We integrate security robots for single sites. A police force wants an unmanned patrol robot for a convention quarter of paved squares, halls and ramps: officers watch through it, speak to the public, and are seen by its blue lights.

1. Volume: 40 a year. Aim for a build cost of €30,000 each, and at most €10,000 of tooling in all.
2. The maker is a sheet-metal and machining shop with a small assembly team. Its largest printed part is 380 mm long; its edge tumbler takes 300 mm.
3. At most 900 mm wide, 1,200 long and 1,700 high. It must turn round within a 1.4 m circle.
4. About 120 kg ready to run.
5. Patrols at 1.5 m/s, climbs 15° ramps, and keeps all wheels down over a 20 mm ledge.
6. Uses the site's stock wheels: 15x6.00-6, four M10 on a 100 mm circle, centre hole 66 mm.
7. Runs eight hours on a charge, at 48 V. The existing docks stay: two sprung 15 A contacts, 226 and 262 mm above the floor, on an arm that reaches out 120 mm and has nothing lower than 218 mm.
8. From full speed it stops for a person within 1 m on smooth level tiles (friction 0.4), without relying on software. Touching its front or rear also stops it. Stop controls are in reach from both flanks and behind.
9. Someone leaning on it with 200 N, 1.2 m up, must neither tip nor bend it.
10. All-round video at all times, plus a zoom camera at least 1.3 m up that aims at any bearing, from 15° below level to 80° above.
11. Two lockable compartments, each for site kit of 180 x 180 x 80 mm.
12. Works outdoors in tropical rain and sun, with no cable in reach of passers-by.
13. One technician changes the battery, lifting at most 25 kg, and reaches the power electronics with the body in place. A dead robot can be pushed away.

The designer's answer:

**Turning within 1.4 m**

The turning circle decides the running gear. Car-type steering can't turn a robot about a metre long on the spot. Two driven wheels with castors can, but small castors catch on a 20 mm ledge. I take four driven wheels and skid steering, and pay for it in torque.

I expect about 136 kg, so 334 N a wheel. With a track of 660 and a wheelbase of 486, a turn on dry paving (friction 0.8) needs 334 x 0.8 x 243/410 = 158 N at each tyre, or 29 N m at 185 mm radius. The most loaded wheel may need 52, an estimate to be tested. The 15° ramp takes only 136 x 9.81 x sin 15° / 4 x 0.185 = 16 N m. A 400 W servo gives 1.27 N m; through 35:1 at 90% that is 40 N m rated, and 80 at the driver's limit. At 3,000 rpm the robot runs 1.66 m/s.

Scrubbing also pushes the tyre sideways. With 600 N on one wheel and 480 N sideways at the ground, the outer wheel bearing sees (600 x 72.5 + 480 x 185) / 43 = 3.1 kN. I won't hang that on a 60 mm gearbox. Each axle gets two 6205 bearings (about 7.8 kN static) in its own housing, and the gearbox only turns it.

A rigid chassis would lift a wheel on the ledge. With four springs, one wheel raised 20 mm moves each suspension by about 20/4 = 5 mm, and I have 9 down and 30 up. Each drive sits on a 10 mm steel arm; the two arms of an axle share one cross shaft. The spring gives about 16 N/mm.

**A steel box below, a light coat above**

The chassis is mostly 3 mm mild steel, laser-cut, folded and welded, 476 wide between the tyres. It carries the pivots, dampers and bumpers. An aluminium one would help the mass, but steel is cheaper to buy and weld, and the cost aim decides. Covers, deck, tower and lockers are 5052 sheet, mostly 2 mm.

Moulded upper parts would look smoother, but a few moulds would use up the tooling money. So flat faces are folded sheet, and shapes that are awkward in sheet are printed in nylon powder: chiefly pods, roof cap, neck, camera ring and the head's shells. The pods are 379 long to fit the printer. The roof cap is longer, so it is printed as two halves and bonded. Small sheet parts are tumbled; a router breaks the exposed edges of larger ones.

The all-round and zoom cameras shouldn't hang on the painted body. A welded aluminium frame of four 20 x 20 x 2 posts stands on the chassis inside the tower, and carries computers, lidar and a 60 x 3 mast. A lifting mast would see further, but 1.3 m needs none. A 200 N push at 1.2 m puts 200 x 229 = 46 N m on the mast's root, or 6 MPa. From the mast's flange, a ring plate and six steel pillars carry the head, metal on metal; the printed ring only houses six cameras.

The head pans without end through an 18-way slip ring, and tilts from -20° to +90°. Taking 1.2 kg, all of it 60 mm out, reaching 60°/s in 0.1 s needs 1.2 x 0.06² x 10.5 = 0.05 N m. Steppers of 0.22 and 0.11 N m with 5:1 belts give about 1 and 0.5. What seal drag and imbalance add is to be measured. Pan runs in two ball bearings, tilt in two and a small third one at its pulley, and a 3 mm steel yoke holds the ball.

**Stopping**

A laser scanner looks out of a slot in the nose, 665 above the floor. Each of its two field outputs drops one stop channel directly. In 0.13 s the robot runs 216 mm; braking takes 1.66² / (2 x 0.4 x 9.81) = 351 mm. Two contactors in series cut the drives, and spring brakes close on all four motors. Touch edges front and rear, and a stop button on each pod's tail, act on the same channels. There is no scanner behind, so reversing stays at 0.3 m/s.

**Power, cables and service**

Eight hours at an assumed average of 200 W is 1,600 Wh; a 51.2 V, 40 Ah pack holds 2,048. It weighs 18.5 kg and lies low, in a drawer on ball slides rated 60 kg a pair. The drawer travels 576, so the pack comes clear of the tail. A blind-mate plug connects it at home. Lifting the pack out through a top hatch would mean taking the tower off.

Power board, contactors and converters share one tray. Unplugged, with two cable lugs, a cable tie and two screws undone, it slides 10, lifts 44 and leaves through a 372 x 90 opening in the bow.

The charging bars feed the pack's own port, which blocks backflow, so they are dead away from the dock. Motor leads hang in short loops from ties under the shelf, near the arms' pivots; one trunk rises through the top plate; the head's wires run up the hollow pan spindle.

Assembly goes from the bottom up: welded chassis, axle sets, power tray, bumpers, battery drawer, top plate and frame. Deck and tower are joined and wired on the bench, then lowered over the frame on two guide pins and screwed from below. Camera ring, head, covers and wheels come last.

**Against the brief**

Speech: two loudspeakers, a microphone and a call button are fitted; how well they carry outdoors is to be tested. Blue lights: the two strobes face forward only. Must they show behind too? That is for the buyer to say.

1. Cost: not costed; unit cost and tooling, welding jigs included, must be worked out before release. Folded sheet, printed shells, the steel chassis and bought drives serve it; no part needs a mould.
2. Maker's limits: met; 379 is the longest print.
3. Size: met at 810 wide, 1,060 long over both touch edges, and 1,500 high. The front corners sweep a 1.24 m circle.
4. Mass: missed. I estimate 136 kg with wiring, to be weighed. A question for the buyer: accept it, or pay for an aluminium chassis? Whether that saves the 16 kg is to be worked out first, since the changes below add some.
5. Speed: met, 1.66 m/s. Ramp: met, 16 N m against 40. Ledge: met on paper, to be tested. The most loaded wheel in a turn takes 52 N m, over the rated 40, so the controller must ration turning on the spot. At 10 s in any 20, 52 and the ramp's 16 by turns have a root mean square of 38: too near 40 while the 52 is an estimate, so the share is to be set from the measured torque.
6. Wheels: met; four M10 studs on 100, and a 65.8 pilot for the 66 hole.
7. Endurance: not shown. The pack allows 2,048 / 8 = 256 W; computers, sensors, lamps, contactors and brake coils are rated at about 170 together, before drives and converter losses, so my 200 W is doubtful. The average is to be worked out, then tested at the real load; above 256 W the pack must grow. Dock: met at the nominal ride height; the contact faces lie 98 behind the bumper's front, and the bumper passes 6 under the arm, so the springs' ring nuts must hold the ride height to a few millimetres.
8. Stopping: met by calculation, 567 mm; missed for a child or fallen person below the scanner's plane. Down a wet 15° ramp it would take over a metre: 216 + 1,101 = 1,317 mm even at friction 0.4. So the controller must hold it to 1 m/s down slopes over 5°, which takes 130 + 400 = 530 mm at friction 0.4, and 130 + 850 = 980 mm at 0.33; below 0.27 no brake holds it on 15°. The grip of wet ramps is to be tested, and this speed limit, unlike the stop itself, relies on software. The scanner is not a certified safety unit, and things below its plane are left to sonars, depth camera and touch edge. One certified for outdoor use, low in the bow, must take over both stop channels; its place, response time and price are to be worked out, and so is a shorter field for ramps, whose slope would cut its plane and stop the robot. The edges are 664 wide in front and 520 behind, so they don't cover the tyres' full width: touch stopping is only partly met. Both must grow to 810, without a gap at the tyres that draws fingers in. Stop buttons: met, 960 above the floor and 123 in from the tyres' outer faces.
9. Leaning: on level ground 240 N m against 136 x 9.81 x 0.243 = 324, with the mass taken midway between the axles; met there by calculation, with the springs taken as rigid. The body's lean on them and the true centre of mass cut into the 324, and must be worked out with the new wheelbase. Missed on a 15° ramp, where the same push downhill would tip it. The wheelbase must grow; how far depends on the mass and its centre's height, and turning torque, dock reach and, with the wider touch edges, length and turning circle must be worked out again. Whether the push tips it sideways when it stands across the ramp is to be checked too. The frame's feet see 64 MPa, against a yield of about 105 beside the welds. At 1.2 m the push lands on the printed camera ring, whose shell is to be tested.
10. Zoom camera: met; the tilt axis is 1,440 up. All-round video: met by calculation; the six ring cameras need more than 60° each, and their lenses see 90°, so neighbouring views overlap by 30° and meet about 0.34 m from the mast's axis.
11. Lockers: met; about 200 x 227 clear beside the open hatch, and 110 deep behind the lock.
12. Rain and heat: to be tested. Cables: met; the touch edges' thin leads would lie open behind the bumpers, over 64 mm in front and about 21 at the tail, so a steel tube welded to each bar encloses them and ends 4 mm from the chassis, too close for a finger. All others run inside.
13. Battery: met, 18.5 kg, though the cover's eight screws and the two straps must come off first, and the stop behind the pack be loosened. Power electronics: met for the tray; reaching the four servo drivers' plugs through the bow and the battery bay is to be tested. Pushing: a held button releases the brakes from a standby battery; the effort through 35:1 gears is to be tested.

**Open points**

Not yet in the model that follows:

- low scanner, full-width touch edges and longer wheelbase, which hold up its release;
- the lighter chassis, if the buyer wants it; the answer holds up the release too, since the wheelbase depends on the mass.

design.py (build123d, millimetres) builds the pieces and their assembly, and ends with product, the parts list, where each made piece names the folder of its shop programs. Its other words: bodies: what moves as one, the first standing still; joins: how the copies of a body hold; joints: a tree, each at 0 in the pose drawn; stops: copies that meet at the end of a range; loops: pins that close a linkage; couples: gears, screws, belts and cables; rolls: how it runs on the floor; springs: their two ends; order: each copy with the way it comes from, and how far; show: about six seconds of the product at work; along: threaded on before the wire is fixed; yearly: how many are made in a year; spec: the ratings, loads, sizes and flows of such a product; drives: what moves each axis; harnesses: wires and cables with their ends, holds and runs, cut to length. Part 1 of 6:

FILE: design.py
"""Police patrol robot: a skid-steered base on four sprung wheel drives, a faceted deck and tower
two light pods, a ring of six cameras and a pan-tilt head. The nose points to -y; +x is its left."""
import math
from collections import defaultdict

from build123d import *


def grid(xs, ys):
    return [(x, y) for y in ys for x in xs]


def pair(half, middle=0):
    return middle - half, middle + half


def bolt_circle(d, count, start=0):
    angles = [math.radians(start + 360 * k / count) for k in range(count)]
    return [(d / 2 * math.cos(a), d / 2 * math.sin(a)) for a in angles]


LEFT, RIGHT, FRONT, REAR = 1, -1, -1, 1
SKIN, PLATE, WALL = 2, 3, 3  # thin sheet, thick sheet, printed wall
LEAD_IN = 0.5
EDGE_BREAK = 0.3  # on the cut edges of panels that a hand meets; machined, and left undrawn
CLEAR = {2.5: 2.9, 3: 3.4, 4: 4.5, 5: 5.5, 6: 6.6, 10: 11}
CLINCH_HOLE = {4: 5.4, 5: 6.4, 6: 8.7}
STANDOFF_HOLE, STANDOFF_LENGTH = 4.2, 10
PILOT, PILOT_DEPTH, BOSS = 2.3, 10, 8  # for 2.9 tapping screws in printed pieces
BOARD_T = 1.6
SHAFT_GRIP, BORE_GRIP, SEAT_PLAY = 0.01, 0.02, 0.02  # ball bearings: one ring is pressed (k6 or N7), and the other slides home

# Wheel drive: z runs outward along the axle from the swing arm's inner face
TYRE_D, TYRE_WIDTH, TREAD_BLOCKS, TREAD_DEPTH = 370, 150, 24, 4  # 15 x 6.00-6
TRACK, WHEELBASE = 660, 486
ARM_X, ARM_T, ARM_R = 220, 10, 42
ARM_REACH, ARM_RISE, ARM_WINDOW = 170, 30, 46
LUG_HEIGHT, LUG_WIDTH = 60, 26
SHIELD_SIZE, WIPER_WIDTH, WIPER_FREE = (128, 192), 14, 3  # laps wall and trough end from full droop to full bump
SPIGOT, SPIGOT_PLAY = 50, 0.04  # 60 mm servo flange: spigot 50, four M5 on 70, shaft 14, key 5
DRIVE_SQUARE, DRIVE_BOLTS, DRIVE_SHAFT, DRIVE_KEY = 60, bolt_circle(70, 4, 45), 14, 5
REDUCER_LENGTH, MOTOR_LENGTH, BRAKE_LENGTH, ENCODER_LENGTH, WHEEL_RATIO = 90, 74, 30, 22, 35
WHEEL_BEARING, PIVOT_BEARING = (25, 52, 15), (20, 42, 12)  # 6205, 6004
INNER_SEAT, OUTER_SEAT, CLIP_Z, SEAL_Z = 30, 73, 88, 92
HOUSING_START, HOUSING_FLANGE, HOUSING_END, HOUSING_D = 6, 20.5, 100, 60
HOUSING_OUTSIDE = [(SPIGOT - SPIGOT_PLAY, HOUSING_START, ARM_T), (2 * ARM_R, ARM_T, HOUSING_FLANGE),
                   (HOUSING_D, HOUSING_FLANGE, HOUSING_END)]
HOUSING_INSIDE = [(42, HOUSING_START, INNER_SEAT), (WHEEL_BEARING[1] + SEAT_PLAY, INNER_SEAT, HOUSING_END)]
HOUSING_GROOVE = (55, CLIP_Z, CLIP_Z + 2.15)  # DIN 472, 52
HUB_BACK, HUB_FACE, HUB_END, HUB_BORE, HUB_PILOT = 102, 112, 135, 20, 66
HUB_OUTSIDE = [(32, CLIP_Z, HUB_BACK), (122, HUB_BACK, HUB_FACE), (HUB_PILOT - 0.2, HUB_FACE, HUB_END)]
HUB_INSIDE = [(HUB_BORE, CLIP_Z, HUB_END)]
HUB_CAP, HUB_CAP_WALL = (68.5, HUB_END - 8, 152), 1.4  # its skirt springs 0.1 over the pilot
HUB_CAP_BEAD, HUB_GROOVE = 65, (64.6, HUB_END - 7, HUB_END - 4)  # the cap's bead snaps into a groove in the pilot
STUDS, STUD_D, RIM_T = bolt_circle(100, 4, 45), 10, 3  # wheel mounting: four M10 on 100
STUD_HOLE, STUD_KNURL = 10.5, 10.58  # the knurl's crests bite 0.15 a side; drawn at its mean size
AXLE_SEAT, AXLE_THREAD, AXLE_PITCH, AXLE_START, AXLE_END = WHEEL_BEARING[0] + SHAFT_GRIP, 16, 1.5, 9, 149
AXLE_OUTSIDE = [(23.3, AXLE_START, INNER_SEAT - 1), (AXLE_SEAT, INNER_SEAT - 1, INNER_SEAT + WHEEL_BEARING[2]),
                (31, INNER_SEAT + WHEEL_BEARING[2], OUTER_SEAT), (AXLE_SEAT, OUTER_SEAT, CLIP_Z - 0.5),
                (HUB_BORE - 0.03, CLIP_Z - 0.5, HUB_END - 2), (AXLE_THREAD, HUB_END - 2, AXLE_END)]
AXLE_RELIEF = (13.7, HUB_END - 2, HUB_END + 1)
AXLE_SOCKET_END, AXLE_KEYWAY_TOP, DRIVE_KEY_LENGTH = 42, 9.3, 25
KEYWAY_RELIEF = (19.5, 30, 38)  # the keyway's tool and chips run out into this undercut
HUB_KEY, HUB_KEY_LENGTH, HUB_KEY_Z, KEY_SEAT, HUB_KEYWAY_TOP = 6, 32, 111, 6.5, 12.8  # DIN 6885
SLEEVE_END, SLEEVE_FLANGE, SLEEVE_BOLTS = -80, 8, bolt_circle(66, 4, 45)
SLEEVE_OUTSIDE = [(52, SLEEVE_END, -SLEEVE_FLANGE), (80, -SLEEVE_FLANGE, 0), (SPIGOT - SPIGOT_PLAY, 0, ARM_T)]
SLEEVE_SHOULDERS = SLEEVE_END + PIVOT_BEARING[2], ARM_T - PIVOT_BEARING[2]
SLEEVE_RELIEF = SLEEVE_SHOULDERS[1] - 0.5  # the outer bearing stops on the spacer, so that the clamp does not load the balls
SLEEVE_INSIDE = [(PIVOT_BEARING[1] - BORE_GRIP, SLEEVE_END, SLEEVE_SHOULDERS[0]), (37, SLEEVE_SHOULDERS[0], SLEEVE_RELIEF),
                 (PIVOT_BEARING[1] - BORE_GRIP, SLEEVE_RELIEF, ARM_T)]
SPACER_D, SPACER_WALL, SHAFT_THREAD_DEPTH = 25, 2, 22
DAMPER_LENGTH, DAMPER_EYE, BUMP, DROOP = 150, 20, 30, 9
SPRING_D, SPRING_WIRE, SPRING_COILS, SPRING_FREE, SPRING_FITTED, SPRING_TOP = 42, 5, 8, 110, 96, -30

# Chassis: z from its lower edge
CHASSIS_Z, CHASSIS_X, CHASSIS_Y, CHASSIS_H = 170, 238, 410, 253
OVERHANG, TAIL_KNEE, FLANGE, TAB_LENGTH = 40, 80, 28, 40
TAIL_Y, WALL_X, FLANGE_SCREW_X = CHASSIS_Y + OVERHANG, CHASSIS_X - PLATE, 221
AXLE_Y, AXLE_Z = WHEELBASE / 2, TYRE_D / 2 - CHASSIS_Z
PIVOT_Y, PIVOT_Z, DAMPER_Z = AXLE_Y - ARM_REACH, AXLE_Z + ARM_RISE, AXLE_Z + LUG_HEIGHT + DAMPER_LENGTH
# The pivot shaft goes up between the walls with 1.5 to spare at each end; flanged end spacers then reach in for it
SHAFT_END, END_SPACER_D, END_FLANGE, END_SCREWS = WALL_X - 1.5, 26, CHASSIS_X + PLATE, grid(pair(21), [0])
END_SPACER_OUTSIDE = [(END_SPACER_D, ARM_X + ARM_T, CHASSIS_X), (54, CHASSIS_X, END_FLANGE)]
END_SPACER_INSIDE = [(PIVOT_BEARING[0] + 0.05, ARM_X + ARM_T, SHAFT_END + 1), (CLEAR[10], SHAFT_END + 1, END_FLANGE)]
DAMPER_BOSS = [(32, 0, WALL_X - ARM_X)]
ARCH_WIDTH, BELLY_TABS, TROUGH_DEPTH, TROUGH_HALF = 96, (-360, 0, 360), 41, 38
TROUGH_NOTCH, TROUGH_NOTCH_AT = 2 * ARM_R + 6, (AXLE_Y - 1, 7)  # clears the hub housing by 1.8 at full droop
DRAIN_D, DRAINS = 5, grid(pair(180), pair(AXLE_Y))
CHEEK_WIDTH, CHEEK_HEIGHT = 153, 99
VENTS, VENT_SIZE = grid(pair(184), [63]), (40, 54)
PANEL_SIZE, PANEL_T, PANEL_Z, PANEL_SCREWS = (320, 88), 12, 74, grid(pair(151), [-36]) + grid((-151, 0, 151), [36])
CONTACT_SIZE, CONTACT_T, CONTACT_SINK, CONTACT_ROWS, CONTACT_SCREWS = (200, 14), 12, 7, pair(18), pair(60)
CONTACT_THREADS, CONTACT_THREAD_DEPTH, CONTACT_PLAY, CONTACT_CHAMFER = grid((0, *CONTACT_SCREWS), [0]), 7, 0.4, 1.5
LUG_WINDOW = (70, 11)  # behind each bar, so that its cable lug lies on the copper
BUMPER_LENGTH, BUMPER_TUBE, BUMPER_WALL, BUMPER_REACH, BUMPER_Z = 656, 25, 2, 64, 28  # its edge passes 7 under the lower contact bar
BUMPER_ARM_X, BUMPER_BOLTS, EDGE_LEAD_X = 207, [(223, 62), (223, 106)], 190
GROMMET_HOLE, BOW_GROMMET = 10, (EDGE_LEAD_X, 20)
EDGE_HEIGHT, EDGE_DEPTH = 28, 26
LEAD_TUBE, TAIL_LEAD_TUBE, LEAD_TUBE_GAP = (28, 25), (22, 19), 4  # the gap clears the chassis grommets, and keeps fingers out
TAIL_BAR_LENGTH, TAIL_BAR_Y, TAIL_BAR_Z = 520, 450, 37  # ends over 30 from the tyres, so that no finger is drawn in
TAIL_EDGE_DEPTH, TAIL_EDGE_MITRE = 60, 24
TAIL_ARM_X, TAIL_ARM_WIDTH, TOW_EYE, TOW_EYE_Z = 208, 52, 22, -3
TAIL_BOLT_Y, TAIL_BOLT_HOLE, WIDE_WASHER = TAIL_BAR_Y + BUMPER_TUBE / 2, 11, (6.4, 18, 1.6)  # the holes take up 5 of welding error
SHELF_X, SHELF_Z, SHELF_RIM, SHELF_WINDOW = 184, 96, 48, (106, 510)
BRACE_D, BRACE_Y, BRACE_Z = 10, -280, 201
DRAWER_X, DRAWER_FRONT, DRAWER_LIP, DRAWER_SCREWS = 137, -100, 50, grid(pair(75), [30])
DRAWER_Z, DRAWER_SIDE, DRAWER_WINDOW, DRAWER_KNOBS = SHELF_Z + 6, 63, (200, 100), grid(pair(120), [26])
SLIDE_LENGTH, SLIDE_H, SLIDE_T, SLIDE_TRAVEL, SLIDE_Z, SLIDE_SCREWS = 550, 51, 12.7, 576, 34, (-230, 0, 230)
RAIL_SIZE, RAIL_X, RAIL_Y, RAIL_SCREWS = (26, 500, 56), DRAWER_X + SLIDE_T, 170, grid([17], (-220, 0, 220))
BUFFER_D, BUFFER_T = 20, 5
DOCK_Y, DOCK_Z, DOCK_BRACKET, DOCK_FEET = DRAWER_FRONT - BUFFER_T, 76, (170, 34, 100), grid((-72, -48, 48, 72), [-20])
DOCK_NOSE, DOCK_REACH, DOCK_BACK, DOCK_SCREWS = (44, 20), 26, -22, grid(pair(34), [0])
BATTERY_SIZE, BATTERY_Y, STRAP_Y, STRAP_WIDTH, STRAP_X = (260, 400, 130), 107, pair(130, 107), 30, 150
BATTERY_STOP, BATTERY_STOP_SCREWS, BUFFERS = (100, 32, 28), grid(pair(30), [20]), grid(pair(70), [30])
RIB_LENGTH, RIB_ROWS = 320, (6, 56)  # the lower one passes 10 over the slides
SERVICE_Z, SERVICE_COVER, SERVICE_SCREWS = 187, (474, 130), grid(pair(73), [50]) + grid(pair(73) + pair(176), [-58])
SERVICE_OPENING, SERVICE_OPENING_AT, SERVICE_GASKET = (372, 90), (0, -5), (400, 130)  # the power tray passes through
BAY_SIZE, BAY_Z, COVER_SIZE, COVER_SCREWS = (332, 144), 170, (418, 162), grid(pair(197), (-66, -22, 22, 66))
COVER_SCREW_PITCH, COVER_SCREW_TURN = 0.8, 8 * 360  # the cover's screws come out before the drawer is pulled
GASKET_T, GASKET_FREE, SEAL_T, SEAL_FREE, FILTER_T = 2, 3, 7.4, 10, 5  # closed-cell foam, squeezed and free
DRIVER_SIZE, DRIVER_Y, DRIVER_Z, DRIVER_SCREWS = (118, 76, 28), 125, 207, grid(pair(50), [0])
ISOLATOR_AT, GAUGE_AT, DIAL_SCREWS = (376, 186), (312, 206), grid(pair(27), [0])
POWER_BOARD, POWER_BOARD_AT, POWER_BOARD_HOLES = (200, 100), (0, -320), grid((-94, 0, 94), pair(44))
FUSES, FUSE_ROW = range(-40, 57, 16), -34  # in a row behind the service cover
TERMINALS = {"J1": (-85, 12), "J2": (-72, 34), "J14": (-47, 34), "J15": (-25, 34), "J16": (25, 34), "J17": (47, 34)}  # M5 studs
TERMINAL_H = 6
CONTACTORS, CONTACTOR_SCREWS = grid(pair(36), [-195]), grid([0], pair(27))
CONVERTERS, CONVERTER_SCREWS = grid(pair(141), [-339]), grid([0], pair(44))
MODULE_SIZE, MODULES = (56, 74, 24), {"Brake chopper": (115, -194), "Standby battery": (-115, -194)}
POWER_TRAY_PLAN = [(100, -372), (100, -390), (178, -390), (178, -300), (148, -270), (148, -142), (90, -142), (90, -158)]
POWER_TRAY_SCREWS, POWER_TRAY_STUDS, POWER_TRAY_LIFT = grid(pair(168), [-383]), grid(pair(72), [-186]), 44
TRAY_WINDOW, TRAY_WINDOWS, NUT_SLOT = (130, 150), grid(pair(85), [-280]), 11  # in the shelf, covered by the tray

# Deck: z from its lower edge
DECK_Z = CHASSIS_Z + CHASSIS_H + PLATE
DECK_X, DECK_Y, DECK_END_X, DECK_SIDE_Y, DECK_H, BROW_H = 355, 455, 236, 345, 106, 66
CREASE_X, CREASE_Y, LIP = 173, -298, 24
DECK_OPENING, DECK_OPENING_Y = (244, 366), 33
DECK_SCREWS = grid(pair(340), (-320, -165, 165, 320))
PLATE_SCREWS = grid(pair(FLANGE_SCREW_X), (-375, 410))
RISER_AT, RISER_HOLE = (0, -225), 40
GUIDE_PINS, GUIDE_D, GUIDE_LENGTH, GUIDE_TIP, GUIDE_THREAD = grid(pair(100), [-172]), 12, 215, 20, 13
SONAR_D, SONAR_END, SONAR_SIDE = 18, (193, 36), (227, 52)
RANGE_AT, RANGE_SIZE, RANGE_SCREWS = (127, 36), (36, 26), grid(pair(27), [-2])
LAMP_SIZE, LAMP_Z, LAMP_SHIFT, LAMP_SCREWS = (92, 30), 38, 6, grid(pair(30), [0])
LAMP_PORT = 16
NICHE_FOOT, NICHE_TOP, NICHE_H, NICHE_DEPTH, NICHE_SLOT = 82, 67, 42, 26, (82, 14)
NICHE_SCREWS, DEPTH_CAMERA_SCREWS = grid(pair(76), [58]), grid(pair(52), [0])
SKIRT_TOP, SKIRT_FOOT, SKIRT_H, SKIRT_SCREWS = (106, 280), (58, 206), 62, grid((14, 46), pair(40))
SKIRT_GRIP = 4
SKIRT_RIBS = (-20, -42)

# Tower: z from the deck's top
TOWER_Z = DECK_Z + DECK_H
TOWER_X, TOWER_BACK, TOWER_H, NOSE_X, NOSE_DEPTH, RAKE = 142, 235, 460, 37, 128, 23.5
SLOT_Z, SCANNER_Y, SCANNER_Z = (121, 145), -305, 82
SLOT_BACK, LINER_T, SCANNER_SEAL = -234, 5, (45, 56)  # the seal's bore as it is when free
SCANNER_HOOD = SCANNER_SEAL[1] + 2 * WALL  # over the scanner's top, so that no spray or dust gets from the slot into the tower
NOSE_SCREW_X, NOSE_SCREW_Z, SLOT_COVER_Z, SLOT_COVER_T = (50, 130), (36, 170), (22, 180), SKIN
SCANNER_SCREWS, SCANNER_FEET = grid(pair(20), pair(20)), grid(pair(52), [22])
BUTTON_Z, BUTTON_HOLE, MICROPHONE_Z, MICROPHONE_HOLE = 428, 30, 388, 10
LOCKER_X, LOCKER_H, LOCKER_PLAN = 264, 279, [(264, -200), (172, -289), (TOWER_X + 0.4, -295)]
HATCH_Y, HATCH_Z, HATCH_GAP = (-62, 166), (24, 248), 1.5
HATCH_WINDOW = [(123, 69), (123, 206), (46, 206), (-14, 69)]
LOCK_AT, LOCK_D, LOCK_DEPTH, KNOB_AT = (-42, 174), 16, 8, (-32, 132)
HINGE_X, HINGE_Y = LOCKER_X - 7, HATCH_Y[1] - 16
TOWER_SCREWS, CAP_SCREWS = grid([156], (-150, 20, 130)), grid([128], (-50, 140))
DOOR_OPENING, DOOR_SIZE, DOOR_Z = (210, 320), (250, 350), 185
DOOR_SCREWS = grid(pair(116), (-150, 0, 150)) + grid([0], pair(168))
FANS, FAN_SCREWS = grid(pair(34), [408]), grid(pair(25), pair(25))
LOUVRE_T, RELEASE_AT, STOP_HOLE = 10, (95, 408), 22
SADDLES, SADDLE_H = {"upper saddle": (10, 440), "lower saddle": (-48, 331)}, 11

# Frame and trays: z from the top plate
POSTS, POST, POST_WALL = grid(pair(105), (-85, 165)), 20, 2
FOOT_SIZE, FRAME_H, FRAME_TOP_T, FRAME_TOP_Y = (530, 44, 10), 545, 8, (-126, 178)
FRAME_SCREWS = grid(pair(FLANGE_SCREW_X), (POSTS[0][1], POSTS[2][1]))
DECK_POST, DECK_POST_X, DECK_POST_SCREW = (104, 28, DECK_H - SKIN - FOOT_SIZE[2]), 212, 40
DECK_POSTS = grid(pair(DECK_POST_X + DECK_POST_SCREW), (POSTS[0][1], POSTS[2][1]))
BEARER_T, MOUNT_H, MOUNTS = 6, 10, grid(pair(POSTS[1][0]), pair(95))
TRAY_SIZE, TRAY_Y, TRAY_Z = (226, 220), 40, (130, 340)
COMPUTER_SIZE, SWITCH_SIZE, ROUTER_SIZE, RECEIVER_SIZE = (50, 140, 140), (40, 100, 150), (28, 90, 100), (76, 60, 28)
RACK_FACE, RACK_X = 30, {"navigation": -70, "switch": -18, "router": 24, "video": 70}
RACK_SCREW, RACK_STUD, RACK_SLIDE = (0, 8), (0, -70), 10
RECEIVER_AT, RECEIVER_SCREWS = (54, -65), grid(pair(28), [0])
SAFETY_BOARD, SAFETY_BOARD_AT, SAFETY_BOARD_HOLES = (180, 110), (0, 40), grid((-85, 0, 85), pair(50))
HEAD_BOARD, HEAD_BOARD_AT, HEAD_BOARD_HOLES = (100, 80), (-42, -63), grid(pair(45), pair(35))
JACK_AT, JACK_PEGS = (27, -27), grid(pair(5.715), [-7.62])  # RJ45 jack
PILLAR_LENGTH, LIDAR_PLATE_D, LIDAR_PLATE_T, LIDAR_PILLARS, LIDAR_SCREWS = 90, 118, 4, grid(pair(28), pair(28)), grid(pair(40), [0])
MAST_Y, MAST_D, MAST_WALL, MAST_FLANGE_D, MAST_FLANGE_T = 93, 60, 3, 100, 6
MAST_SCREWS, RING_PLATE_D, RING_PLATE_T = bolt_circle(88, 6), 148, 6

# Cap: z from the tower's top
CAP_Z = TOWER_Z + TOWER_H
CAP_H, CAP_RIDGE, CAP_FALL, CAP_CHAMFER = 85, 155, 2.8, 11
CAP_JOINT = 18  # the cap is longer than the powder bed: two halves, bonded and painted over
LIDAR_Y, LIDAR_D, LIDAR_H, LIDAR_MOUND, MOUND_H = -88, 103, 72, (92, 61), 18
ROOF_PLAY = 6  # round the lidar and the mast flange, closed by the roof seals
CAP_WINDOW, CAP_WINDOW_Z, PANE_T = (54, 38), 26, 2
FRONT_CAMERA_SCREWS = grid(pair(22), [0])

# Pods: from the lower front corner against the tower
POD_Y, POD_Z, POD_LENGTH, POD_H, POD_WIDTHS, POD_CHAMFER = 22, 870, 379, 128, (165, 212), 11  # as long as the powder bed takes
POD_KNEE, POD_TAIL, POD_BEVEL = 238, 64, 14
POD_SIDE = [(0, 0), (POD_KNEE, 0), (POD_LENGTH, POD_TAIL), (POD_LENGTH, POD_H - POD_BEVEL), (POD_LENGTH - POD_BEVEL, POD_H),
            (208, POD_H), (16, 105), (0, 45)]
STOP_AT = (140, POD_LENGTH, 90)  # on each pod's tail, in sight and reach from that flank and from behind
STROBE_SIZE, STROBE_AT, LIGHT_BAR_SIZE, LIGHT_BAR_AT = (126, 44), (82, 30, 71), (138, 22), (82, 20, 22)
POD_LAMP_SCREWS = grid(pair(59), [0])
AERIAL_AT, AERIAL_D, AERIAL_H, AERIAL_STUD = (105, 298), 148, 24, 16
POD_PANEL, POD_PANEL_AT, POD_PANEL_NOTCH = (156, 54), (124, 66), (16, 6)
POD_COLUMNS, POD_ROWS, POD_INSERT, POD_RIB = (60, 180), (14, 98), (6, 7, -12), (24, 10)
POD_SCREWS, POD_PORT, POD_PORT_D, POD_ROOT = grid(POD_COLUMNS, POD_ROWS), (110, 55), 40, 5
POD_BEARER, POD_BEARER_Z = (36, 18), (-82, 118)  # from under the locker's roof up to the tower's top flange
POD_COVER, POD_COVER_SCREWS, SPEAKER_SCREWS = (140, 116), grid(pair(62), pair(50)), grid(pair(28), pair(28))

# Neck, ring and collar: each from its own lower face
NECK_Z, RING_Z, HEAD_Z = 1079, 1149, 1245
NECK_D, NECK_FOOT_D, NECK_TAPER, NECK_SCREWS = 155, 122, 29, bolt_circle(132, 4, 45)
RING_R, LOBE_R, LOBE_FACE, RING_CHAMFER, CAMERAS = 114, 126, 56, 8, 6
RING_FLOOR, RING_MOUTH, PILLAR_HOLE = 4, 144, 12
CAMERA_PAD = RING_PLATE_T + RING_FLOOR
LENS_Z, LENS_D, LENS_BEZEL = 55, 29, 36
CAMERA_R, CAMERA_FEET, CAMERA_SCREWS, BRACKET_T = 85, grid(pair(6), [27]), grid([0], pair(11)), 1.5
HEAD_PLATE_D, HEAD_PLATE_T, HEAD_PLATE_SCREWS = 150, 4, bolt_circle(134, 6)
COLLAR_SIDE, COLLAR_BULGE = [(77, 0), (96.5, 23), (96.5, 58), (81, 78)], (50, 99)
COLLAR_SCREW_Z, COLLAR_SCREW_ANGLES = 72, (80, 100)
COLLAR_SEAL, COLLAR_GROOVE, COLLAR_PLAY = (115, 3), (115.6, 76.5, 80.5), 0.4  # O-ring 115 x 3, squeezed 20%

# Pan axis: z from the head plate's underside
HEAD_D, PAN_SEAM, TILT_Z = 120, 114, 195
BELT_PITCH, BIG_TEETH, SMALL_TEETH, PULLEY_WIDTH = 2, 80, 16, 8.5  # GT2, 6 wide
PAN_CENTRES, TILT_CENTRES = 47.6, 36.1  # belts of 200 and 180
PAN_BEARING, TILT_BEARING, PILOT_BEARING = (25, 37, 7), (12, 21, 5), (6, 10, 2.5)  # 6805, 6801, MR106
PAN_FLOOR, PAN_PULLEY_Z, PAN_PILLARS = HEAD_PLATE_T + PILLAR_LENGTH, 9, grid(pair(42), pair(20))
PAN_BASE_OUTSIDE, PAN_THREAD_DEPTH = [(HEAD_D, 65, PAN_SEAM)], 9
PAN_SHOULDERS = PAN_FLOOR + PAN_BEARING[2], PAN_SEAM - PAN_BEARING[2]
PAN_BASE_INSIDE = [(108, 65, PAN_FLOOR), (PAN_BEARING[1] - BORE_GRIP, PAN_FLOOR, PAN_SHOULDERS[0]), (34, *PAN_SHOULDERS),
                   (PAN_BEARING[1] - BORE_GRIP, PAN_SHOULDERS[1], PAN_SEAM)]
YOKE_Z, YOKE_X, YOKE_Y, YOKE_SCREWS = 121, 43.5, 47, bolt_circle(44, 4, 45)
FORK_PIP, FORK_SCREW, FORK_GRIP = (19, -40), (19, 10), 3  # each cover clips on in front and is screwed from behind
SPINDLE_END, SPINDLE_BORE, SPINDLE_FLAT = 8, 12, (9.3, 28)
SPINDLE_NECK, SPINDLE_TOP = 16, 126.5  # stands above the yoke, under a boot, so that no water reaches the bore
BOOT_H, BOOT_OUTLET, BOOT_OUTLET_Z, BOOT_REACH = 9.6, 4, 5.6, 14
SPINDLE_OUTSIDE = [(19.97, SPINDLE_END, 88), (PAN_BEARING[0] - SEAT_PLAY, 88, PAN_SEAM), (28, PAN_SEAM, PAN_SEAM + 1),
                   (56, PAN_SEAM + 1, YOKE_Z), (SPINDLE_NECK, YOKE_Z, SPINDLE_TOP)]
SPINDLE_GROOVE = (23.9, PAN_FLOOR - 1.3, PAN_FLOOR)  # DIN 471, 25
DRIVE_SLEEVE = (8.7, 12.5, 8)  # couples the slip ring softly to the spindle; as it is when free
PAN_SEAL, SEAL_SQUEEZE = (55, 66, YOKE_Z - PAN_SEAM), 0.4  # V-ring V-55A at its fitted width of 7
PAN_MOTOR_SCREWS, TILT_MOTOR_SCREWS, MOTOR_PILOT = grid(pair(15.5), pair(15.5)), grid(pair(11.5), pair(11.5)), 22  # NEMA 17, 11
SLIP_RING_LENGTH, SLIP_RING_SCREWS, PAN_SWITCH_AT, PAN_LEAD_AT = 33, bolt_circle(35, 3, 30), (0, -36), (0, -58)

# Tilt axis: from the ball's centre
BALL_X, BALL_WALL, BALL_CHEEK, BALL_SPLIT, FORK_GAP, FORK_DEPTH = 39, 2.5, 34, 14, 80, 60
WINDOW_D, WINDOW_Y, IR_SIZE, IR_ANGLE = 44, 54, (49, 17), 47
FORK_SEAM_D, SEAM_WIDTH, SEAM_DEPTH, DIMPLE_AT, DIMPLE_D = 76, 1, 0.6, (29, -42, 32), 4
IR_LAMP, IR_LAMP_AT = (32, 8, 10), (0, -25, 42.5)  # behind the oblong window, looking the way of the lens
CRADLE_X, CRADLE_SCREWS, ZOOM_SCREWS = 19, [(-29, 22), (-29, -22), (-6, 35)], [(-31, 0), (33, 0)]
BALL_COVER_SCREWS, TILT_SWITCH_AT, TILT_PULLEY_X = grid([30.5], pair(28)), (10, 32), 24
TILT_TAKE_UP = 1.6  # travel of the motor in its slots
TILT_RANGE, OVERTRAVEL, TILT_STOP_R, TILT_STOP_D, YOKE_ARM = (-20, 90), 2, 26, 7, 34
FLAG_SIZE, FLAG_T, PAN_FLAG, TILT_FLAG = (20, 8), 0.5, (29, -78), (26, -26)  # radius and angle of each home flag
TRUNNION_FLANGE, TRUNNION_SCREWS, TRUNNION_BORE, TRUNNION_FLAT = (28, 0, 3), grid(pair(10), [0]), 9, 5.2
PULLEY_BOSS, PULLEY_FLAT, CRADLE_FACE = BALL_CHEEK - TILT_PULLEY_X, TRUNNION_FLAT + 0.03, CRADLE_X + PLATE
PULLEY_HUB = [(PILOT_BEARING[0] - SEAT_PLAY, CRADLE_FACE - PILOT_BEARING[2], CRADLE_FACE + 0.5), (16, CRADLE_FACE + 0.5, TILT_PULLEY_X),
              (TILT_BEARING[0] + BORE_GRIP, TILT_PULLEY_X, TILT_PULLEY_X + 4)]
DRIVE_TRUNNION = [(TILT_BEARING[0] - SEAT_PLAY, PULLEY_HUB[-1][2] + 0.5 - YOKE_X, 0), TRUNNION_FLANGE]
TRUNNION_FLAT_END = BALL_CHEEK + 0.5 - YOKE_X
CABLE_TRUNNION = [(TILT_BEARING[0] - SEAT_PLAY, BALL_CHEEK - 0.5 - YOKE_X, 0), TRUNNION_FLANGE]

# Cable tie mounts
TRUNK_TIES, MOTOR_TIE_X, HEAD_TIE, TIE_MOUNT_H = range(-215, 286, 125), 150, 27, 5
BRAKE_TIES, SIDE_TIES, SIDE_TIE_Z = range(-340, 281, 124), (-190, -60, 70, 195), 80
RETURN_TIE, DOCK_TIE = (-72, -215), (74, 87)
CHARGE_SHELF_TIE, CHARGE_WALL_TIE, CHARGE_BRACE_TIE = (118, -380), (-370, 140), 150
TRAY_RIM, BRIDGE_Z = 22, 14
TRAY_BRIDGES = {"Computer CAN": -64, "Receiver cable": -42, "Switch supply": -20, "Head patch cable": 2, "Router supply": 24}
FLOOR_TIES = {"riser": [(-30, -130), (-60, -20), (-80, 90)], "depth camera": [(-60, -280), (-70, -140), (-25, -20), (-40, 100)]}
TRAY_TIES, ROOF_TIES = {"lidar data": (-55, 20)}, {"mast": (-45, 80), "ring video": (50, 125)}
DECK_TIES = [(175, -110), (265, -170), (285, -30), (215, 120), (285, 250), (235, 350)]
WALL_TIES, INTERCOM_TIE, RADIO_TIE, POD_TIE = {"wall": (120, 322), "audio": (120, 182)}, (-70, 345), (0, 368), (45, 110)

# Sockets of the bought units: kind, mouth, way out, way along the pins
X, Y, Z = Vector(1, 0, 0), Vector(0, 1, 0), Vector(0, 0, 1)
SOCKET_SIZE = {"XT60": (16, 8.6, 8), "XT30": (10.6, 5.6, 6), "MR60": (19.4, 8.4, 8), "Micro-Fit 2x3": (10.3, 7.3, 6),
               "Micro-Fit 2": (4.3, 7.3, 6), "JST PH 2": (6.2, 4.9, 4.5), "JST PH 4": (10.2, 4.9, 4.5), "JST XH 2": (7.7, 6.1, 5),
               "JST XH 3": (10.2, 6.1, 5), "JST XH 4": (12.7, 6.1, 5), "JST XH 5": (15.2, 6.1, 5), "JST SH 2": (3.4, 3.2, 2.5),
               "JST SH 3": (4.4, 3.2, 2.5), "JST SH 6": (7.4, 3.2, 2.5), "JST ZH 4": (7.9, 3.8, 3), "RJ45": (13.9, 13.4, 13),
               "USB-A": (16.4, 8.4, 12), "USB-C": (12.4, 7, 7), "SMA": (8.4, 8.4, 4)}
SOCKET_CONTACTS = {"XT60": ((3, 3), grid(pair(3.6), [0])), "RJ45": ((8, 0.6), [(0, -2.5)]), "USB-A": ((11, 1.8), [(0, 1)]),
                   "SMA": ((1, 1), [(0, 0)]), "MR60": ((3, 3), grid((-6, 0, 6), [0]))}
SOCKETS = {
    "Battery dock": {"bus": ("JST XH 2", (-16, 0, DOCK_BACK), -Z, Y), "charge": ("XT60", (-30, 0, DOCK_BACK), -Z, Y)},
    "Brake chopper": {"power": ("XT60", (0, -22, MODULE_SIZE[2]), Z, X)},
    "Standby battery": {"power": ("JST XH 3", (0, -22, MODULE_SIZE[2]), Z, X)},
    "Wheel brake": {"coil": ("Micro-Fit 2", (-DRIVE_SQUARE / 2, 8, -18), -X, Z)},
    "Servo driver": {"motor": ("MR60", (-9, -38, 16), -Y, X), "encoder": ("Micro-Fit 2x3", (9, -38, 16), -Y, X),
                     "power": ("XT60", (-12, 10, 28), Z, X), "bus": ("JST XH 4", (12, 10, 28), Z, X)},
    "Contactor": {"coil": ("JST XH 2", (0, 12, 48), Z, X)},
    "Converter": {"in": ("XT30", (-14, 20, 32), Z, X), "out": ("XT60", (14, 20, 32), Z, X)},
    "Sonar": {"bus": ("JST PH 4", (0, 0, -26), -Z, X)},
    "Range sensor": {"bus": ("JST PH 4", (0, 0, -22), -Z, X)},
    "Depth camera": {"data": ("USB-C", (0, 0, -30), -Z, X)},
    "Front camera": {"data": ("USB-C", (-14, 0, -24), -X, Y)},
    "Ring camera": {"video": ("SMA", (0, 0, 0), -Z, X)},
    "Scanner": {"data": ("RJ45", (-10, 25, 16), Y, X), "power": ("JST XH 5", (12, 25, 16), Y, X)},
    "Lidar": {"data": ("RJ45", (-9, 0, 0), -Z, X), "power": ("JST XH 2", (11, 0, 0), -Z, Y)},
    "Aerial": {"signal": ("SMA", (0, 0, -16), -Z, X)},
    "Navigation computer": {"power": ("Micro-Fit 2", (10, 0, 20), Y, X), "bus": ("JST XH 2", (10, 0, 45), Y, X),
                            "usb 1": ("USB-A", (0, 0, 70), Y, X), "usb 2": ("USB-A", (0, 0, 120), Y, X),
                            "data": ("RJ45", (0, 0, 95), Y, X)},
    "Video computer": {"power": ("Micro-Fit 2", (12, 0, 16), Y, X), "data": ("RJ45", (-10, 0, 16), Y, X),
                       "usb": ("USB-A", (-10, 0, 40), Y, X), "left speaker": ("JST XH 2", (14, 0, 40), Y, X),
                       "right speaker": ("JST XH 2", (-10, 0, 60), Y, X), "microphone": ("JST PH 2", (14, 0, 60), Y, X),
                       **{f"video {k + 1}": ("SMA", (x, 0, z), Y, X) for k, (x, z) in enumerate(grid(pair(11), (82, 103, 124)))}},
    "Ethernet switch": {"power": ("JST XH 2", (0, 0, 12), Y, X),
                        **{f"port {k + 1}": ("RJ45", (0, 0, 32 + 21 * k), Y, X) for k in range(6)}},
    "Router": {"power": ("JST XH 2", (0, 0, 14), Y, X), "data": ("RJ45", (0, 0, 45), Y, X), "aerial": ("SMA", (0, 0, 80), Y, X)},
    "Receiver": {"left": ("SMA", (24, 0, 28), Z, X), "right": ("SMA", (2, 0, 28), Z, X), "data": ("USB-C", (-22, 0, 28), Z, Y)},
    "Corner lamp": {"power": ("JST PH 2", (0, 0, 0), -Z, X)},
    "Strobe": {"power": ("JST XH 2", (0, 0, 0), -Z, X)},
    "Light bar": {"power": ("JST XH 2", (0, 0, 0), -Z, X)},
    "Battery gauge": {"power": ("JST XH 2", (0, 0, -16), -Z, X)},
    "Zoom camera": {"data": ("JST SH 6", (-6, 40, 0), Y, Z)},
    "Tilt motor": {"coils": ("JST ZH 4", (6, 0, -42), -Z, Y)},
    "Tilt home switch": {"signal": ("JST SH 3", (11, 0, 4), X, Z)},
    "Infrared lamp": {"power": ("JST SH 2", (-10, 0, -IR_LAMP[2]), -Z, X)},
}


# ---------------------------------------------------------------- features that many pieces share

CUT = Mode.SUBTRACT


def block(xs, ys, zs, corner=0, mode=Mode.ADD):
    """A block between two values on each axis, with its upright edges rounded."""
    with BuildSketch(Plane.XY.offset(zs[0])) as plan:
        with Locations((sum(xs) / 2, sum(ys) / 2)):
            Rectangle(abs(xs[1] - xs[0]), abs(ys[1] - ys[0]))
        if corner:
            fillet(plan.vertices(), corner)
    extrude(plan.sketch, zs[1] - zs[0], mode=mode)


def boss(d, start, end, spots=((0, 0),), plane=Plane.XY, mode=Mode.ADD):
    with BuildSketch(plane.offset(start)) as rounds:
        with Locations(*spots):
            Circle(d / 2)
    extrude(rounds.sketch, end - start, mode=mode)


def holes(d, start, end, spots=((0, 0),), plane=Plane.XY):
    boss(d, start, end, spots, plane, CUT)


def pad(size, corner, start, end, spots=((0, 0),), plane=Plane.XY, mode=Mode.ADD):
    """Rounded rectangles; a corner of half the shorter side gives a slot."""
    with BuildSketch(plane.offset(start)) as pads:
        with Locations(*spots):
            if corner >= min(size) / 2:
                SlotOverall(max(size), min(size), rotation=90 * (size[1] > size[0]))
            elif corner:
                RectangleRounded(*size, corner)
            else:
                Rectangle(*size)
    extrude(pads.sketch, end - start, mode=mode)


def window(size, corner, start, end, spots=((0, 0),), plane=Plane.XY):
    pad(size, corner, start, end, spots, plane, CUT)


def prism(corners, start, end, plane=Plane.XY, corner=0, mode=Mode.ADD):
    with BuildSketch(plane.offset(start)) as outline:
        Polygon(*corners, align=None)
        if corner:
            fillet(outline.vertices(), corner)
    extrude(outline.sketch, end - start, dir=plane.z_dir, mode=mode)


def spun(corners, mode=Mode.ADD):
    """An outline of (radius, z) revolved about z."""
    with BuildSketch(Plane.XZ) as section:
        Polygon(*corners, align=None)
    revolve(section.sketch, Axis.Z, mode=mode)


def stepped(steps, side=1):
    """The (radius, z) line of steps (diameter, from, to), with a lead-in on each edge; side -1 is a bore."""
    line = []
    for k, (d, start, end) in enumerate(steps):
        for z, way, other in ((start, 1, k - 1), (end, -1, k + 1)):
            rise = side * (d - steps[other][0]) / 2 if 0 <= other < len(steps) else d
            edge = [(d / 2 - side * LEAD_IN, z), (d / 2, z + way * LEAD_IN)] if rise > LEAD_IN else [(d / 2, z)]
            line += edge[::way]
    return line


def turned(outside, inside=None):
    bore = stepped(inside, -1) if inside else [(0, outside[0][1]), (0, outside[-1][2])]
    spun(stepped(outside) + bore[::-1])


def annulus(bore, d, start, end, mode=Mode.ADD):
    spun([(bore / 2, start), (d / 2, start), (d / 2, end), (bore / 2, end)], mode)


def hexagon(flats, start, end, mode=Mode.ADD):
    with BuildSketch(Plane.XY.offset(start)) as outline:
        RegularPolygon(flats / 2, 6, major_radius=False)
    extrude(outline.sketch, end - start, mode=mode)


def sockets(unit):
    for kind, mouth, out, row in SOCKETS.get(unit, {}).values():
        width, height, depth = SOCKET_SIZE[kind]
        window((width, height), 0, -depth, 0, plane=Plane(mouth, row, out))
        if kind in SOCKET_CONTACTS:
            size, contacts = SOCKET_CONTACTS[kind]
            pad(size, 0, -depth, -0.5, contacts, Plane(mouth, row, out))


def shifted(spots, *middles):
    return [(x + dx, y + dy) for dx, dy in middles for x, y in spots]


def grown(size, by):
    return tuple(length + by for length in size[:2])


def handed(corners, side):
    return [(side * x, *rest) for x, *rest in corners]


def both_sides(corners):
    return corners + handed(corners, RIGHT)[::-1]


# ---------------------------------------------------------------- sheet metal


def rims(corners):
    """Each edge of a flat panel: its start, direction and length, and the way from it into the panel."""
    points = [Vector(corner) for corner in corners]
    edges = list(zip(points, points[1:] + points[:1]))
    normal = sum((a.cross(b) for a, b in edges), Vector()).normalized()
    return [(a, (b - a).normalized(), (b - a).length, normal.cross(b - a).normalized()) for a, b in edges]


def meeting(panel, other):
    """The edge of a panel that another one meets: a plane with x along it and y into the panel, the edge's length,
    the stretch that they share, and the way into the other panel."""
    for start, along, length, into in rims(panel):
        for first, way, reach, onward in rims(other):
            if along.cross(way).length < 1e-6 and along.cross(first - start).length < 1e-4:
                low, high = sorted((first + way * s - start).dot(along) for s in (0, reach))
                if min(high, length) - max(low, 0) > 1:
                    return Plane(start, along, along.cross(into)), length, (max(low, 0), min(high, length)), onward
    return None


def strip(edge, low, high, depth):
    return Face(Wire.make_polygon([edge.from_local_coords(p) for p in ((low, -1), (high, -1), (high, depth), (low, depth))]))


def fold(t, inward, panels, welded_to=()):
    """Sheet of thickness t, which lies inward of the first panel. Each further panel is bent, at an inside radius
    of t, off the first earlier one that it meets. Other edges that meet are cut back to open corner seams."""
    faces = [Face(Wire.make_polygon(panel)) for panel in panels]
    normal = faces[0].normal_at()
    metal, bends = [normal * math.copysign(1, normal.dot(inward))], {}
    for child in range(1, len(panels)):
        parent = next(k for k in range(child) if meeting(panels[k], panels[child]))
        edge, _, _, onward = meeting(panels[parent], panels[child])
        turn = math.copysign(1, onward.dot(metal[parent]))
        metal.append((edge.y_dir - onward * edge.y_dir.dot(onward)).normalized() * turn)
        radius, angle = 2 * t if turn > 0 else -t, 180 - edge.y_dir.get_angle(onward)
        bends[parent, child] = radius, angle, abs(radius) * math.tan(math.radians(angle / 2))
    for k, panel in enumerate(panels):
        whole = faces[k]
        for j, other in enumerate([*panels, *(p for p in welded_to if p not in panels)]):
            if j == k or not (met := meeting(panel, other)):
                continue
            edge, length, (low, high), onward = met
            if bend := bends.get((min(j, k), max(j, k))):
                setback, relief = bend[2], max(t, 1.2 * bend[2])
                faces[k] -= strip(edge, low - relief, high + relief, setback)
                for end, way in ((low, -1), (high, 1)):
                    if whole.is_inside(edge.from_local_coords((end + way * (relief + 1), setback / 2))):
                        faces[k] -= strip(edge, end, end + way * relief, setback + t)
            elif onward.dot(metal[k]) > 0:
                setback = t / math.tan(math.radians(edge.y_dir.get_angle(onward) / 2)) + (0.2 if j < len(panels) else 0)
                faces[k] -= strip(edge, -t, length + t, setback)
    for face, way in zip(faces, metal):
        extrude(face, t, dir=way)
    for (parent, child), (radius, angle, setback) in bends.items():
        edge, _, _, onward = meeting(panels[parent], panels[child])
        spans = []
        for face, into in ((faces[parent], edge.y_dir), (faces[child], onward)):
            offsets = [Vector(v) - edge.origin for v in face.vertices()]
            spans.append([p.dot(edge.x_dir) for p in offsets if abs(p.dot(into) - setback) < 1e-4])
        a, b = (edge.from_local_coords((s, setback)) for s in (max(map(min, spans)), min(map(max, spans))))
        root = Face(Wire.make_polygon([a, b, b + metal[parent] * t, a + metal[parent] * t]))
        revolve(root, Axis(a + metal[parent] * radius, onward.cross(edge.y_dir)), angle)


def channel(t, inward, line, start, end, plane=Plane.XZ):
    """A strip with parallel bends: a line of corners on the plane, from start to end across it."""
    fold(t, inward, [[plane.from_local_coords((*p, s)) for p, s in ((a, start), (b, start), (b, end), (a, end))]
                     for a, b in zip(line, line[1:])])


def level(xs, ys, z):
    return [(xs[0], ys[0], z), (xs[1], ys[0], z), (xs[1], ys[1], z), (xs[0], ys[1], z)]


def upright(a, b, zs):
    return [(*a, zs[0]), (*b, zs[0]), (*b, zs[1]), (*a, zs[1])]


# ---------------------------------------------------------------- wheel drives and suspension


def make_swing_arm():
    faces, pivot = pair(ARM_T / 2), (ARM_REACH, ARM_RISE)
    with BuildPart() as arm:
        with BuildSketch() as outline:
            SlotCenterPoint((ARM_REACH / 2, ARM_RISE / 2), pivot, 2 * ARM_R)
            SlotCenterPoint((0, LUG_HEIGHT / 2), (0, LUG_HEIGHT), LUG_WIDTH)
            fillet(outline.vertices().sort_by_distance((0, ARM_R))[:2], 8)
        extrude(amount=ARM_T / 2, both=True)
        holes(SPIGOT, *faces, [(0, 0), pivot])
        holes(ARM_WINDOW, *faces, [(ARM_REACH / 2, ARM_RISE / 2)])
        holes(CLEAR[5], *faces, DRIVE_BOLTS)
        holes(6, *faces, shifted(SLEEVE_BOLTS, pivot))
        holes(8, *faces, [(0, LUG_HEIGHT)])
    return arm.part


def make_arch_shield():
    """Rides on the hub housing outside the wall, and shuts the arch against spray."""
    with BuildPart() as shield:
        pad(SHIELD_SIZE, SHIELD_SIZE[0], 0, SKIN)
        holes(HOUSING_D + 0.3, 0, SKIN)
        holes(CLEAR[5], 0, SKIN, DRIVE_BOLTS)
    return shield.part


def make_arch_wiper():
    """Oiled felt on the shield's rim, squeezed 0.5 against the wall."""
    with BuildPart() as wiper:
        pad(SHIELD_SIZE, SHIELD_SIZE[0], 0, WIPER_FREE)
        window(grown(SHIELD_SIZE, -2 * WIPER_WIDTH), SHIELD_SIZE[0], 0, WIPER_FREE)
    return wiper.part


def make_hub_housing():
    with BuildPart() as housing:
        turned(HOUSING_OUTSIDE, HOUSING_INSIDE)
        holes(*HOUSING_GROOVE)
        holes(CLEAR[5], ARM_T, HOUSING_FLANGE, DRIVE_BOLTS)
    return housing.part


def make_axle():
    with BuildPart() as axle:
        turned(AXLE_OUTSIDE)
        annulus(AXLE_RELIEF[0], HUB_BORE, *AXLE_RELIEF[1:], CUT)
        spun([(0, AXLE_START), *stepped([(DRIVE_SHAFT, AXLE_START, AXLE_END)], -1)[:2],
              (DRIVE_SHAFT / 2, AXLE_SOCKET_END), (0, AXLE_SOCKET_END)], CUT)
        holes(*KEYWAY_RELIEF)
        block((0, AXLE_KEYWAY_TOP), pair(DRIVE_KEY / 2), (AXLE_START, KEYWAY_RELIEF[1]), mode=CUT)
        window((HUB_KEY_LENGTH, HUB_KEY), HUB_KEY, KEY_SEAT, HUB_BORE, plane=Plane((0, 0, HUB_KEY_Z), Z, X))
    return axle.part


def make_hub():
    with BuildPart() as hub:
        turned(HUB_OUTSIDE, HUB_INSIDE)
        annulus(HUB_GROOVE[0], HUB_PILOT, *HUB_GROOVE[1:], CUT)
        block((0, HUB_KEYWAY_TOP), pair(HUB_KEY / 2), (CLIP_Z, HUB_END), mode=CUT)
        holes(STUD_HOLE, HUB_BACK, HUB_FACE, STUDS)
    return hub.part


def make_pivot_sleeve():
    with BuildPart() as sleeve:
        turned(SLEEVE_OUTSIDE, SLEEVE_INSIDE)
        holes(CLEAR[6], -SLEEVE_FLANGE, 0, SLEEVE_BOLTS)
    return sleeve.part


def make_pivot_shaft():
    with BuildPart() as shaft:
        turned([(PIVOT_BEARING[0], *pair(SHAFT_END))])
        for end in (-1, 1):
            holes(10, end * SHAFT_END, end * (SHAFT_END - SHAFT_THREAD_DEPTH))
            holes(8.5, end * SHAFT_END, end * (SHAFT_END - SHAFT_THREAD_DEPTH - 4))
    return shaft.part


def spacer_tube(length):
    with BuildPart() as tube:
        annulus(SPACER_D - 2 * SPACER_WALL, SPACER_D, 0, length)
    return tube.part


def make_centre_spacer():
    return spacer_tube(2 * (ARM_X + SLEEVE_END))


def make_bearing_spacer():
    return spacer_tube(SLEEVE_SHOULDERS[1] - SLEEVE_SHOULDERS[0])


def make_end_spacer():
    """Its socket is deeper than the shaft's end, so that the end screw clamps all inner rings and spacers."""
    with BuildPart() as spacer:
        turned(END_SPACER_OUTSIDE, END_SPACER_INSIDE)
        holes(CLEAR[5], CHASSIS_X, END_FLANGE, END_SCREWS)
    return spacer.part


def make_damper_boss():
    with BuildPart() as mount:
        turned(DAMPER_BOSS)
        holes(8, *DAMPER_BOSS[0][1:])
    return mount.part


def make_spring():
    # The coil is drawn as the sleeve that it fills when fitted
    with BuildPart() as spring:
        annulus(SPRING_D - 2 * SPRING_WIRE, SPRING_D, 0, SPRING_FITTED)
    return spring.part


# ---------------------------------------------------------------- chassis

TAIL_LINE = [(CHASSIS_X, CHASSIS_Y, 0), (CHASSIS_X, TAIL_Y, TAIL_KNEE), (CHASSIS_X, TAIL_Y, CHASSIS_H)]
BOW_LINE = [(CHASSIS_X, -CHASSIS_Y, CHASSIS_H), (CHASSIS_X, -CHASSIS_Y, 0)]
SIDE_WALLS = {side: handed(TAIL_LINE + BOW_LINE, side) for side in (LEFT, RIGHT)}
FRONT_WALL, REAR_WALL = [both_sides(BOW_LINE)], [both_sides(TAIL_LINE[1:]), both_sides(TAIL_LINE[:2])]
BOW = Plane((0, -CHASSIS_Y, 0), X, -Y)
BOW_NUTS = shifted(PANEL_SCREWS, (0, PANEL_Z)) + shifted(SERVICE_SCREWS, (0, SERVICE_Z))
END_NUTS = shifted(END_SCREWS, *grid(pair(PIVOT_Y), [PIVOT_Z]))
STERN = Plane((0, TAIL_Y, BAY_Z), -X, Y)

TAIL_SLOPE = Plane((0, CHASSIS_Y + OVERHANG / 2, TAIL_KNEE / 2), X, (0, TAIL_KNEE, -OVERHANG))


def side_wall(side):
    faces, flange = (side * WALL_X, side * CHASSIS_X), (side * CHASSIS_X, side * (CHASSIS_X - FLANGE))
    top = level(flange, (10 - CHASSIS_Y, TAIL_Y - 10), CHASSIS_H)
    tabs = [level(flange, pair(TAB_LENGTH / 2, y), 0) for y in BELLY_TABS]
    with BuildPart() as wall:
        fold(PLATE, -side * X, [SIDE_WALLS[side], top, *tabs], FRONT_WALL + REAR_WALL)
        holes(ARCH_WIDTH, *faces, grid(pair(AXLE_Y), [AXLE_Z + BUMP]), Plane.YZ)
        window((ARCH_WIDTH, 2 * (AXLE_Z + BUMP)), 0, *faces, grid(pair(AXLE_Y), [0]), Plane.YZ)
        holes(END_SPACER_D + 0.3, *faces, grid(pair(PIVOT_Y), [PIVOT_Z]), Plane.YZ)
        holes(CLINCH_HOLE[5], *faces, END_NUTS, Plane.YZ)
        holes(CLEAR[4], *faces, shifted(DRIVER_SCREWS, *grid(pair(DRIVER_Y), [DRIVER_Z])), Plane.YZ)
        holes(CLINCH_HOLE[6], CHASSIS_H - PLATE, CHASSIS_H, PLATE_SCREWS + FRAME_SCREWS)
        holes(CLINCH_HOLE[5], 0, PLATE, grid([side * FLANGE_SCREW_X], BELLY_TABS))
        if side == RIGHT:
            holes(24, *faces, [ISOLATOR_AT], Plane.YZ)
            window((43, 25), 2, *faces, [GAUGE_AT], Plane.YZ)
            holes(CLEAR[3], *faces, shifted(DIAL_SCREWS, ISOLATOR_AT, GAUGE_AT), Plane.YZ)
    return wall.part


def make_left_wall():
    return side_wall(LEFT)


def make_right_wall():
    return side_wall(RIGHT)


def make_front_wall():
    with BuildPart() as wall:
        fold(PLATE, Y, FRONT_WALL, SIDE_WALLS.values())
        window(VENT_SIZE, 3, -PLATE, 0, VENTS, BOW)
        window((170, 56), 6, -PLATE, 0, [(0, PANEL_Z)], BOW)
        window(SERVICE_OPENING, 8, -PLATE, 0, shifted([SERVICE_OPENING_AT], (0, SERVICE_Z)), BOW)
        holes(CLINCH_HOLE[4], -PLATE, 0, BOW_NUTS, BOW)
        holes(CLINCH_HOLE[6], -PLATE, 0, both_sides(BUMPER_BOLTS), BOW)
        holes(GROMMET_HOLE, -PLATE, 0, [BOW_GROMMET], BOW)
    return wall.part


def make_rear_wall():
    with BuildPart() as wall:
        fold(PLATE, -Y, REAR_WALL, SIDE_WALLS.values())
        window(BAY_SIZE, 3, -PLATE, 0, plane=STERN)
        holes(CLINCH_HOLE[5], -PLATE, 0, COVER_SCREWS, STERN)
        holes(GROMMET_HOLE, -PLATE, 0, [(EDGE_LEAD_X, 0)], TAIL_SLOPE)
    return wall.part


def make_cheek():
    """Welded on the service cover, it closes to a box that holds the cover's corner flat on the gasket."""
    xs, ys, zs = pair(CHEEK_WIDTH / 2), (GASKET_T + SKIN - OVERHANG, 0), (-CHEEK_HEIGHT, 0)
    with BuildPart() as cheek:
        fold(SKIN, Y, [upright((xs[0], ys[0]), (xs[1], ys[0]), zs),
                       *(upright((x, ys[0]), (x, 0), zs) for x in xs), *(level(xs, ys, z) for z in zs)])
    return cheek.part


SHELF_NUTS = both_sides(shifted(RAIL_SCREWS, (RAIL_X, RAIL_Y))) + shifted(DOCK_FEET, (0, DOCK_Y)) + POWER_TRAY_SCREWS
POWER_TRAY_NUTS = shifted(CONTACTOR_SCREWS, *CONTACTORS) + shifted(CONVERTER_SCREWS, *CONVERTERS, *MODULES.values())


def make_shelf():
    with BuildPart() as shelf:
        channel(SKIN, -X, both_sides([(SHELF_X, SHELF_RIM), (SHELF_X, -SKIN)]), PLATE - TAIL_Y, CHASSIS_Y - PLATE)
        window((200, 70), 8, -SKIN, 0, [(0, -CHASSIS_Y)])
        window(SHELF_WINDOW, 20, -SKIN, 0, grid(pair(73), [RAIL_Y]))
        window(TRAY_WINDOW, 10, -SKIN, 0, TRAY_WINDOWS)
        window((NUT_SLOT, NUT_SLOT + RACK_SLIDE), NUT_SLOT, -SKIN, 0, shifted(POWER_TRAY_NUTS, (0, -RACK_SLIDE / 2)))
        holes(CLINCH_HOLE[4], -SKIN, 0, SHELF_NUTS + POWER_TRAY_STUDS)
    return shelf.part


def make_power_tray():
    """Carries the power electrics. Unplugged and with two screws out, it slides off its studs and lifts out through the bow."""
    with BuildPart() as tray:
        prism(both_sides(POWER_TRAY_PLAN), -SKIN, 0, corner=3)
        holes(CLINCH_HOLE[4], -SKIN, 0, POWER_TRAY_NUTS)
        holes(STANDOFF_HOLE, -SKIN, 0, shifted(POWER_BOARD_HOLES, POWER_BOARD_AT))
        holes(CLEAR[4], -SKIN, 0, POWER_TRAY_SCREWS)
        window((CLEAR[4], CLEAR[4] + RACK_SLIDE), CLEAR[4], -SKIN, 0, shifted(POWER_TRAY_STUDS, (0, RACK_SLIDE / 2)))
        window((10, 10), 3, -SKIN, 0, shifted(POWER_TRAY_STUDS, (0, RACK_SLIDE)))
    return tray.part


def make_brace():
    with BuildPart() as brace:
        boss(BRACE_D, *pair(WALL_X))
    return brace.part


TROUGH = [(AXLE_Y + TROUGH_HALF + TROUGH_DEPTH, 0), (AXLE_Y + TROUGH_HALF, -TROUGH_DEPTH), (AXLE_Y - TROUGH_HALF, -TROUGH_DEPTH), (PIVOT_Y, 0)]


def make_belly_pan():
    with BuildPart() as pan:
        channel(SKIN, -Z, both_sides([(CHASSIS_Y, 0), *TROUGH]), *pair(CHASSIS_X), Plane.YZ)
        holes(CLEAR[6], -SKIN, 0, grid(pair(FLANGE_SCREW_X), BELLY_TABS))
        holes(DRAIN_D, -TROUGH_DEPTH - SKIN, -TROUGH_DEPTH, DRAINS)
    return pan.part


def make_trough_end():
    """Carries the side wall on down to the belly pan's floor, round the hub housing."""
    with BuildPart() as end:
        with BuildSketch(Plane.YZ) as outline:
            Polygon(*TROUGH, align=None)
            fillet(outline.vertices().group_by(Axis.Y)[0], SKIN)
            fillet(outline.vertices().group_by(Axis.Y)[-1], LEAD_IN)
        extrude(amount=SKIN / 2, both=True)
        holes(TROUGH_NOTCH, *pair(SKIN), [TROUGH_NOTCH_AT], Plane.YZ)
    return end.part


def make_vent_filter():
    with BuildPart() as mat:
        pad(grown(VENT_SIZE, 10), 2, 0, FILTER_T)
    return mat.part


def make_contact_panel():
    with BuildPart() as panel:
        pad(PANEL_SIZE, 0, 0, PANEL_T)
        window(grown(CONTACT_SIZE, CONTACT_PLAY), 8, PANEL_T - CONTACT_SINK, PANEL_T, grid([0], CONTACT_ROWS))
        window(LUG_WINDOW, 8, 0, PANEL_T, grid([0], CONTACT_ROWS))
        holes(CLEAR[4], 0, PANEL_T, PANEL_SCREWS + grid(CONTACT_SCREWS, CONTACT_ROWS))
    return panel.part


def make_contact_bar():
    with BuildPart() as bar:
        pad(CONTACT_SIZE, 8, 0, CONTACT_T)
        chamfer(bar.edges().group_by(Axis.Z)[-1], CONTACT_CHAMFER)
        holes(4, 0, CONTACT_THREAD_DEPTH, CONTACT_THREADS)
        holes(3.3, 0, CONTACT_THREAD_DEPTH + 2, CONTACT_THREADS)
    return bar.part


def bumper_tube(length):
    pad((BUMPER_TUBE, BUMPER_TUBE), 2 * BUMPER_WALL, *pair(length / 2), plane=Plane.YZ)
    window(grown((BUMPER_TUBE, BUMPER_TUBE), -2 * BUMPER_WALL), BUMPER_WALL, *pair(length / 2), plane=Plane.YZ)
    holes(GROMMET_HOLE, *pair(BUMPER_TUBE), [(EDGE_LEAD_X, 0)], Plane.XZ)


def make_bumper_bar():
    with BuildPart() as bar:
        bumper_tube(BUMPER_LENGTH)
    return bar.part


def make_rear_bumper_bar():
    with BuildPart() as bar:
        bumper_tube(TAIL_BAR_LENGTH)
        holes(TAIL_BOLT_HOLE, *pair(BUMPER_TUBE), grid(pair(TAIL_ARM_X), [0]))
    return bar.part


def lead_tube(size, start, end, height):
    """Encloses a touch edge's lead between the bumper bar and the chassis."""
    boss(size[0], start, end, [(EDGE_LEAD_X, height)], Plane.XZ)
    holes(size[1], start, end, [(EDGE_LEAD_X, height)], Plane.XZ)


def make_front_lead_tube():
    with BuildPart() as tube:
        lead_tube(LEAD_TUBE, CHASSIS_Y + LEAD_TUBE_GAP, CHASSIS_Y + BUMPER_REACH, BUMPER_Z - 2)
    return tube.part
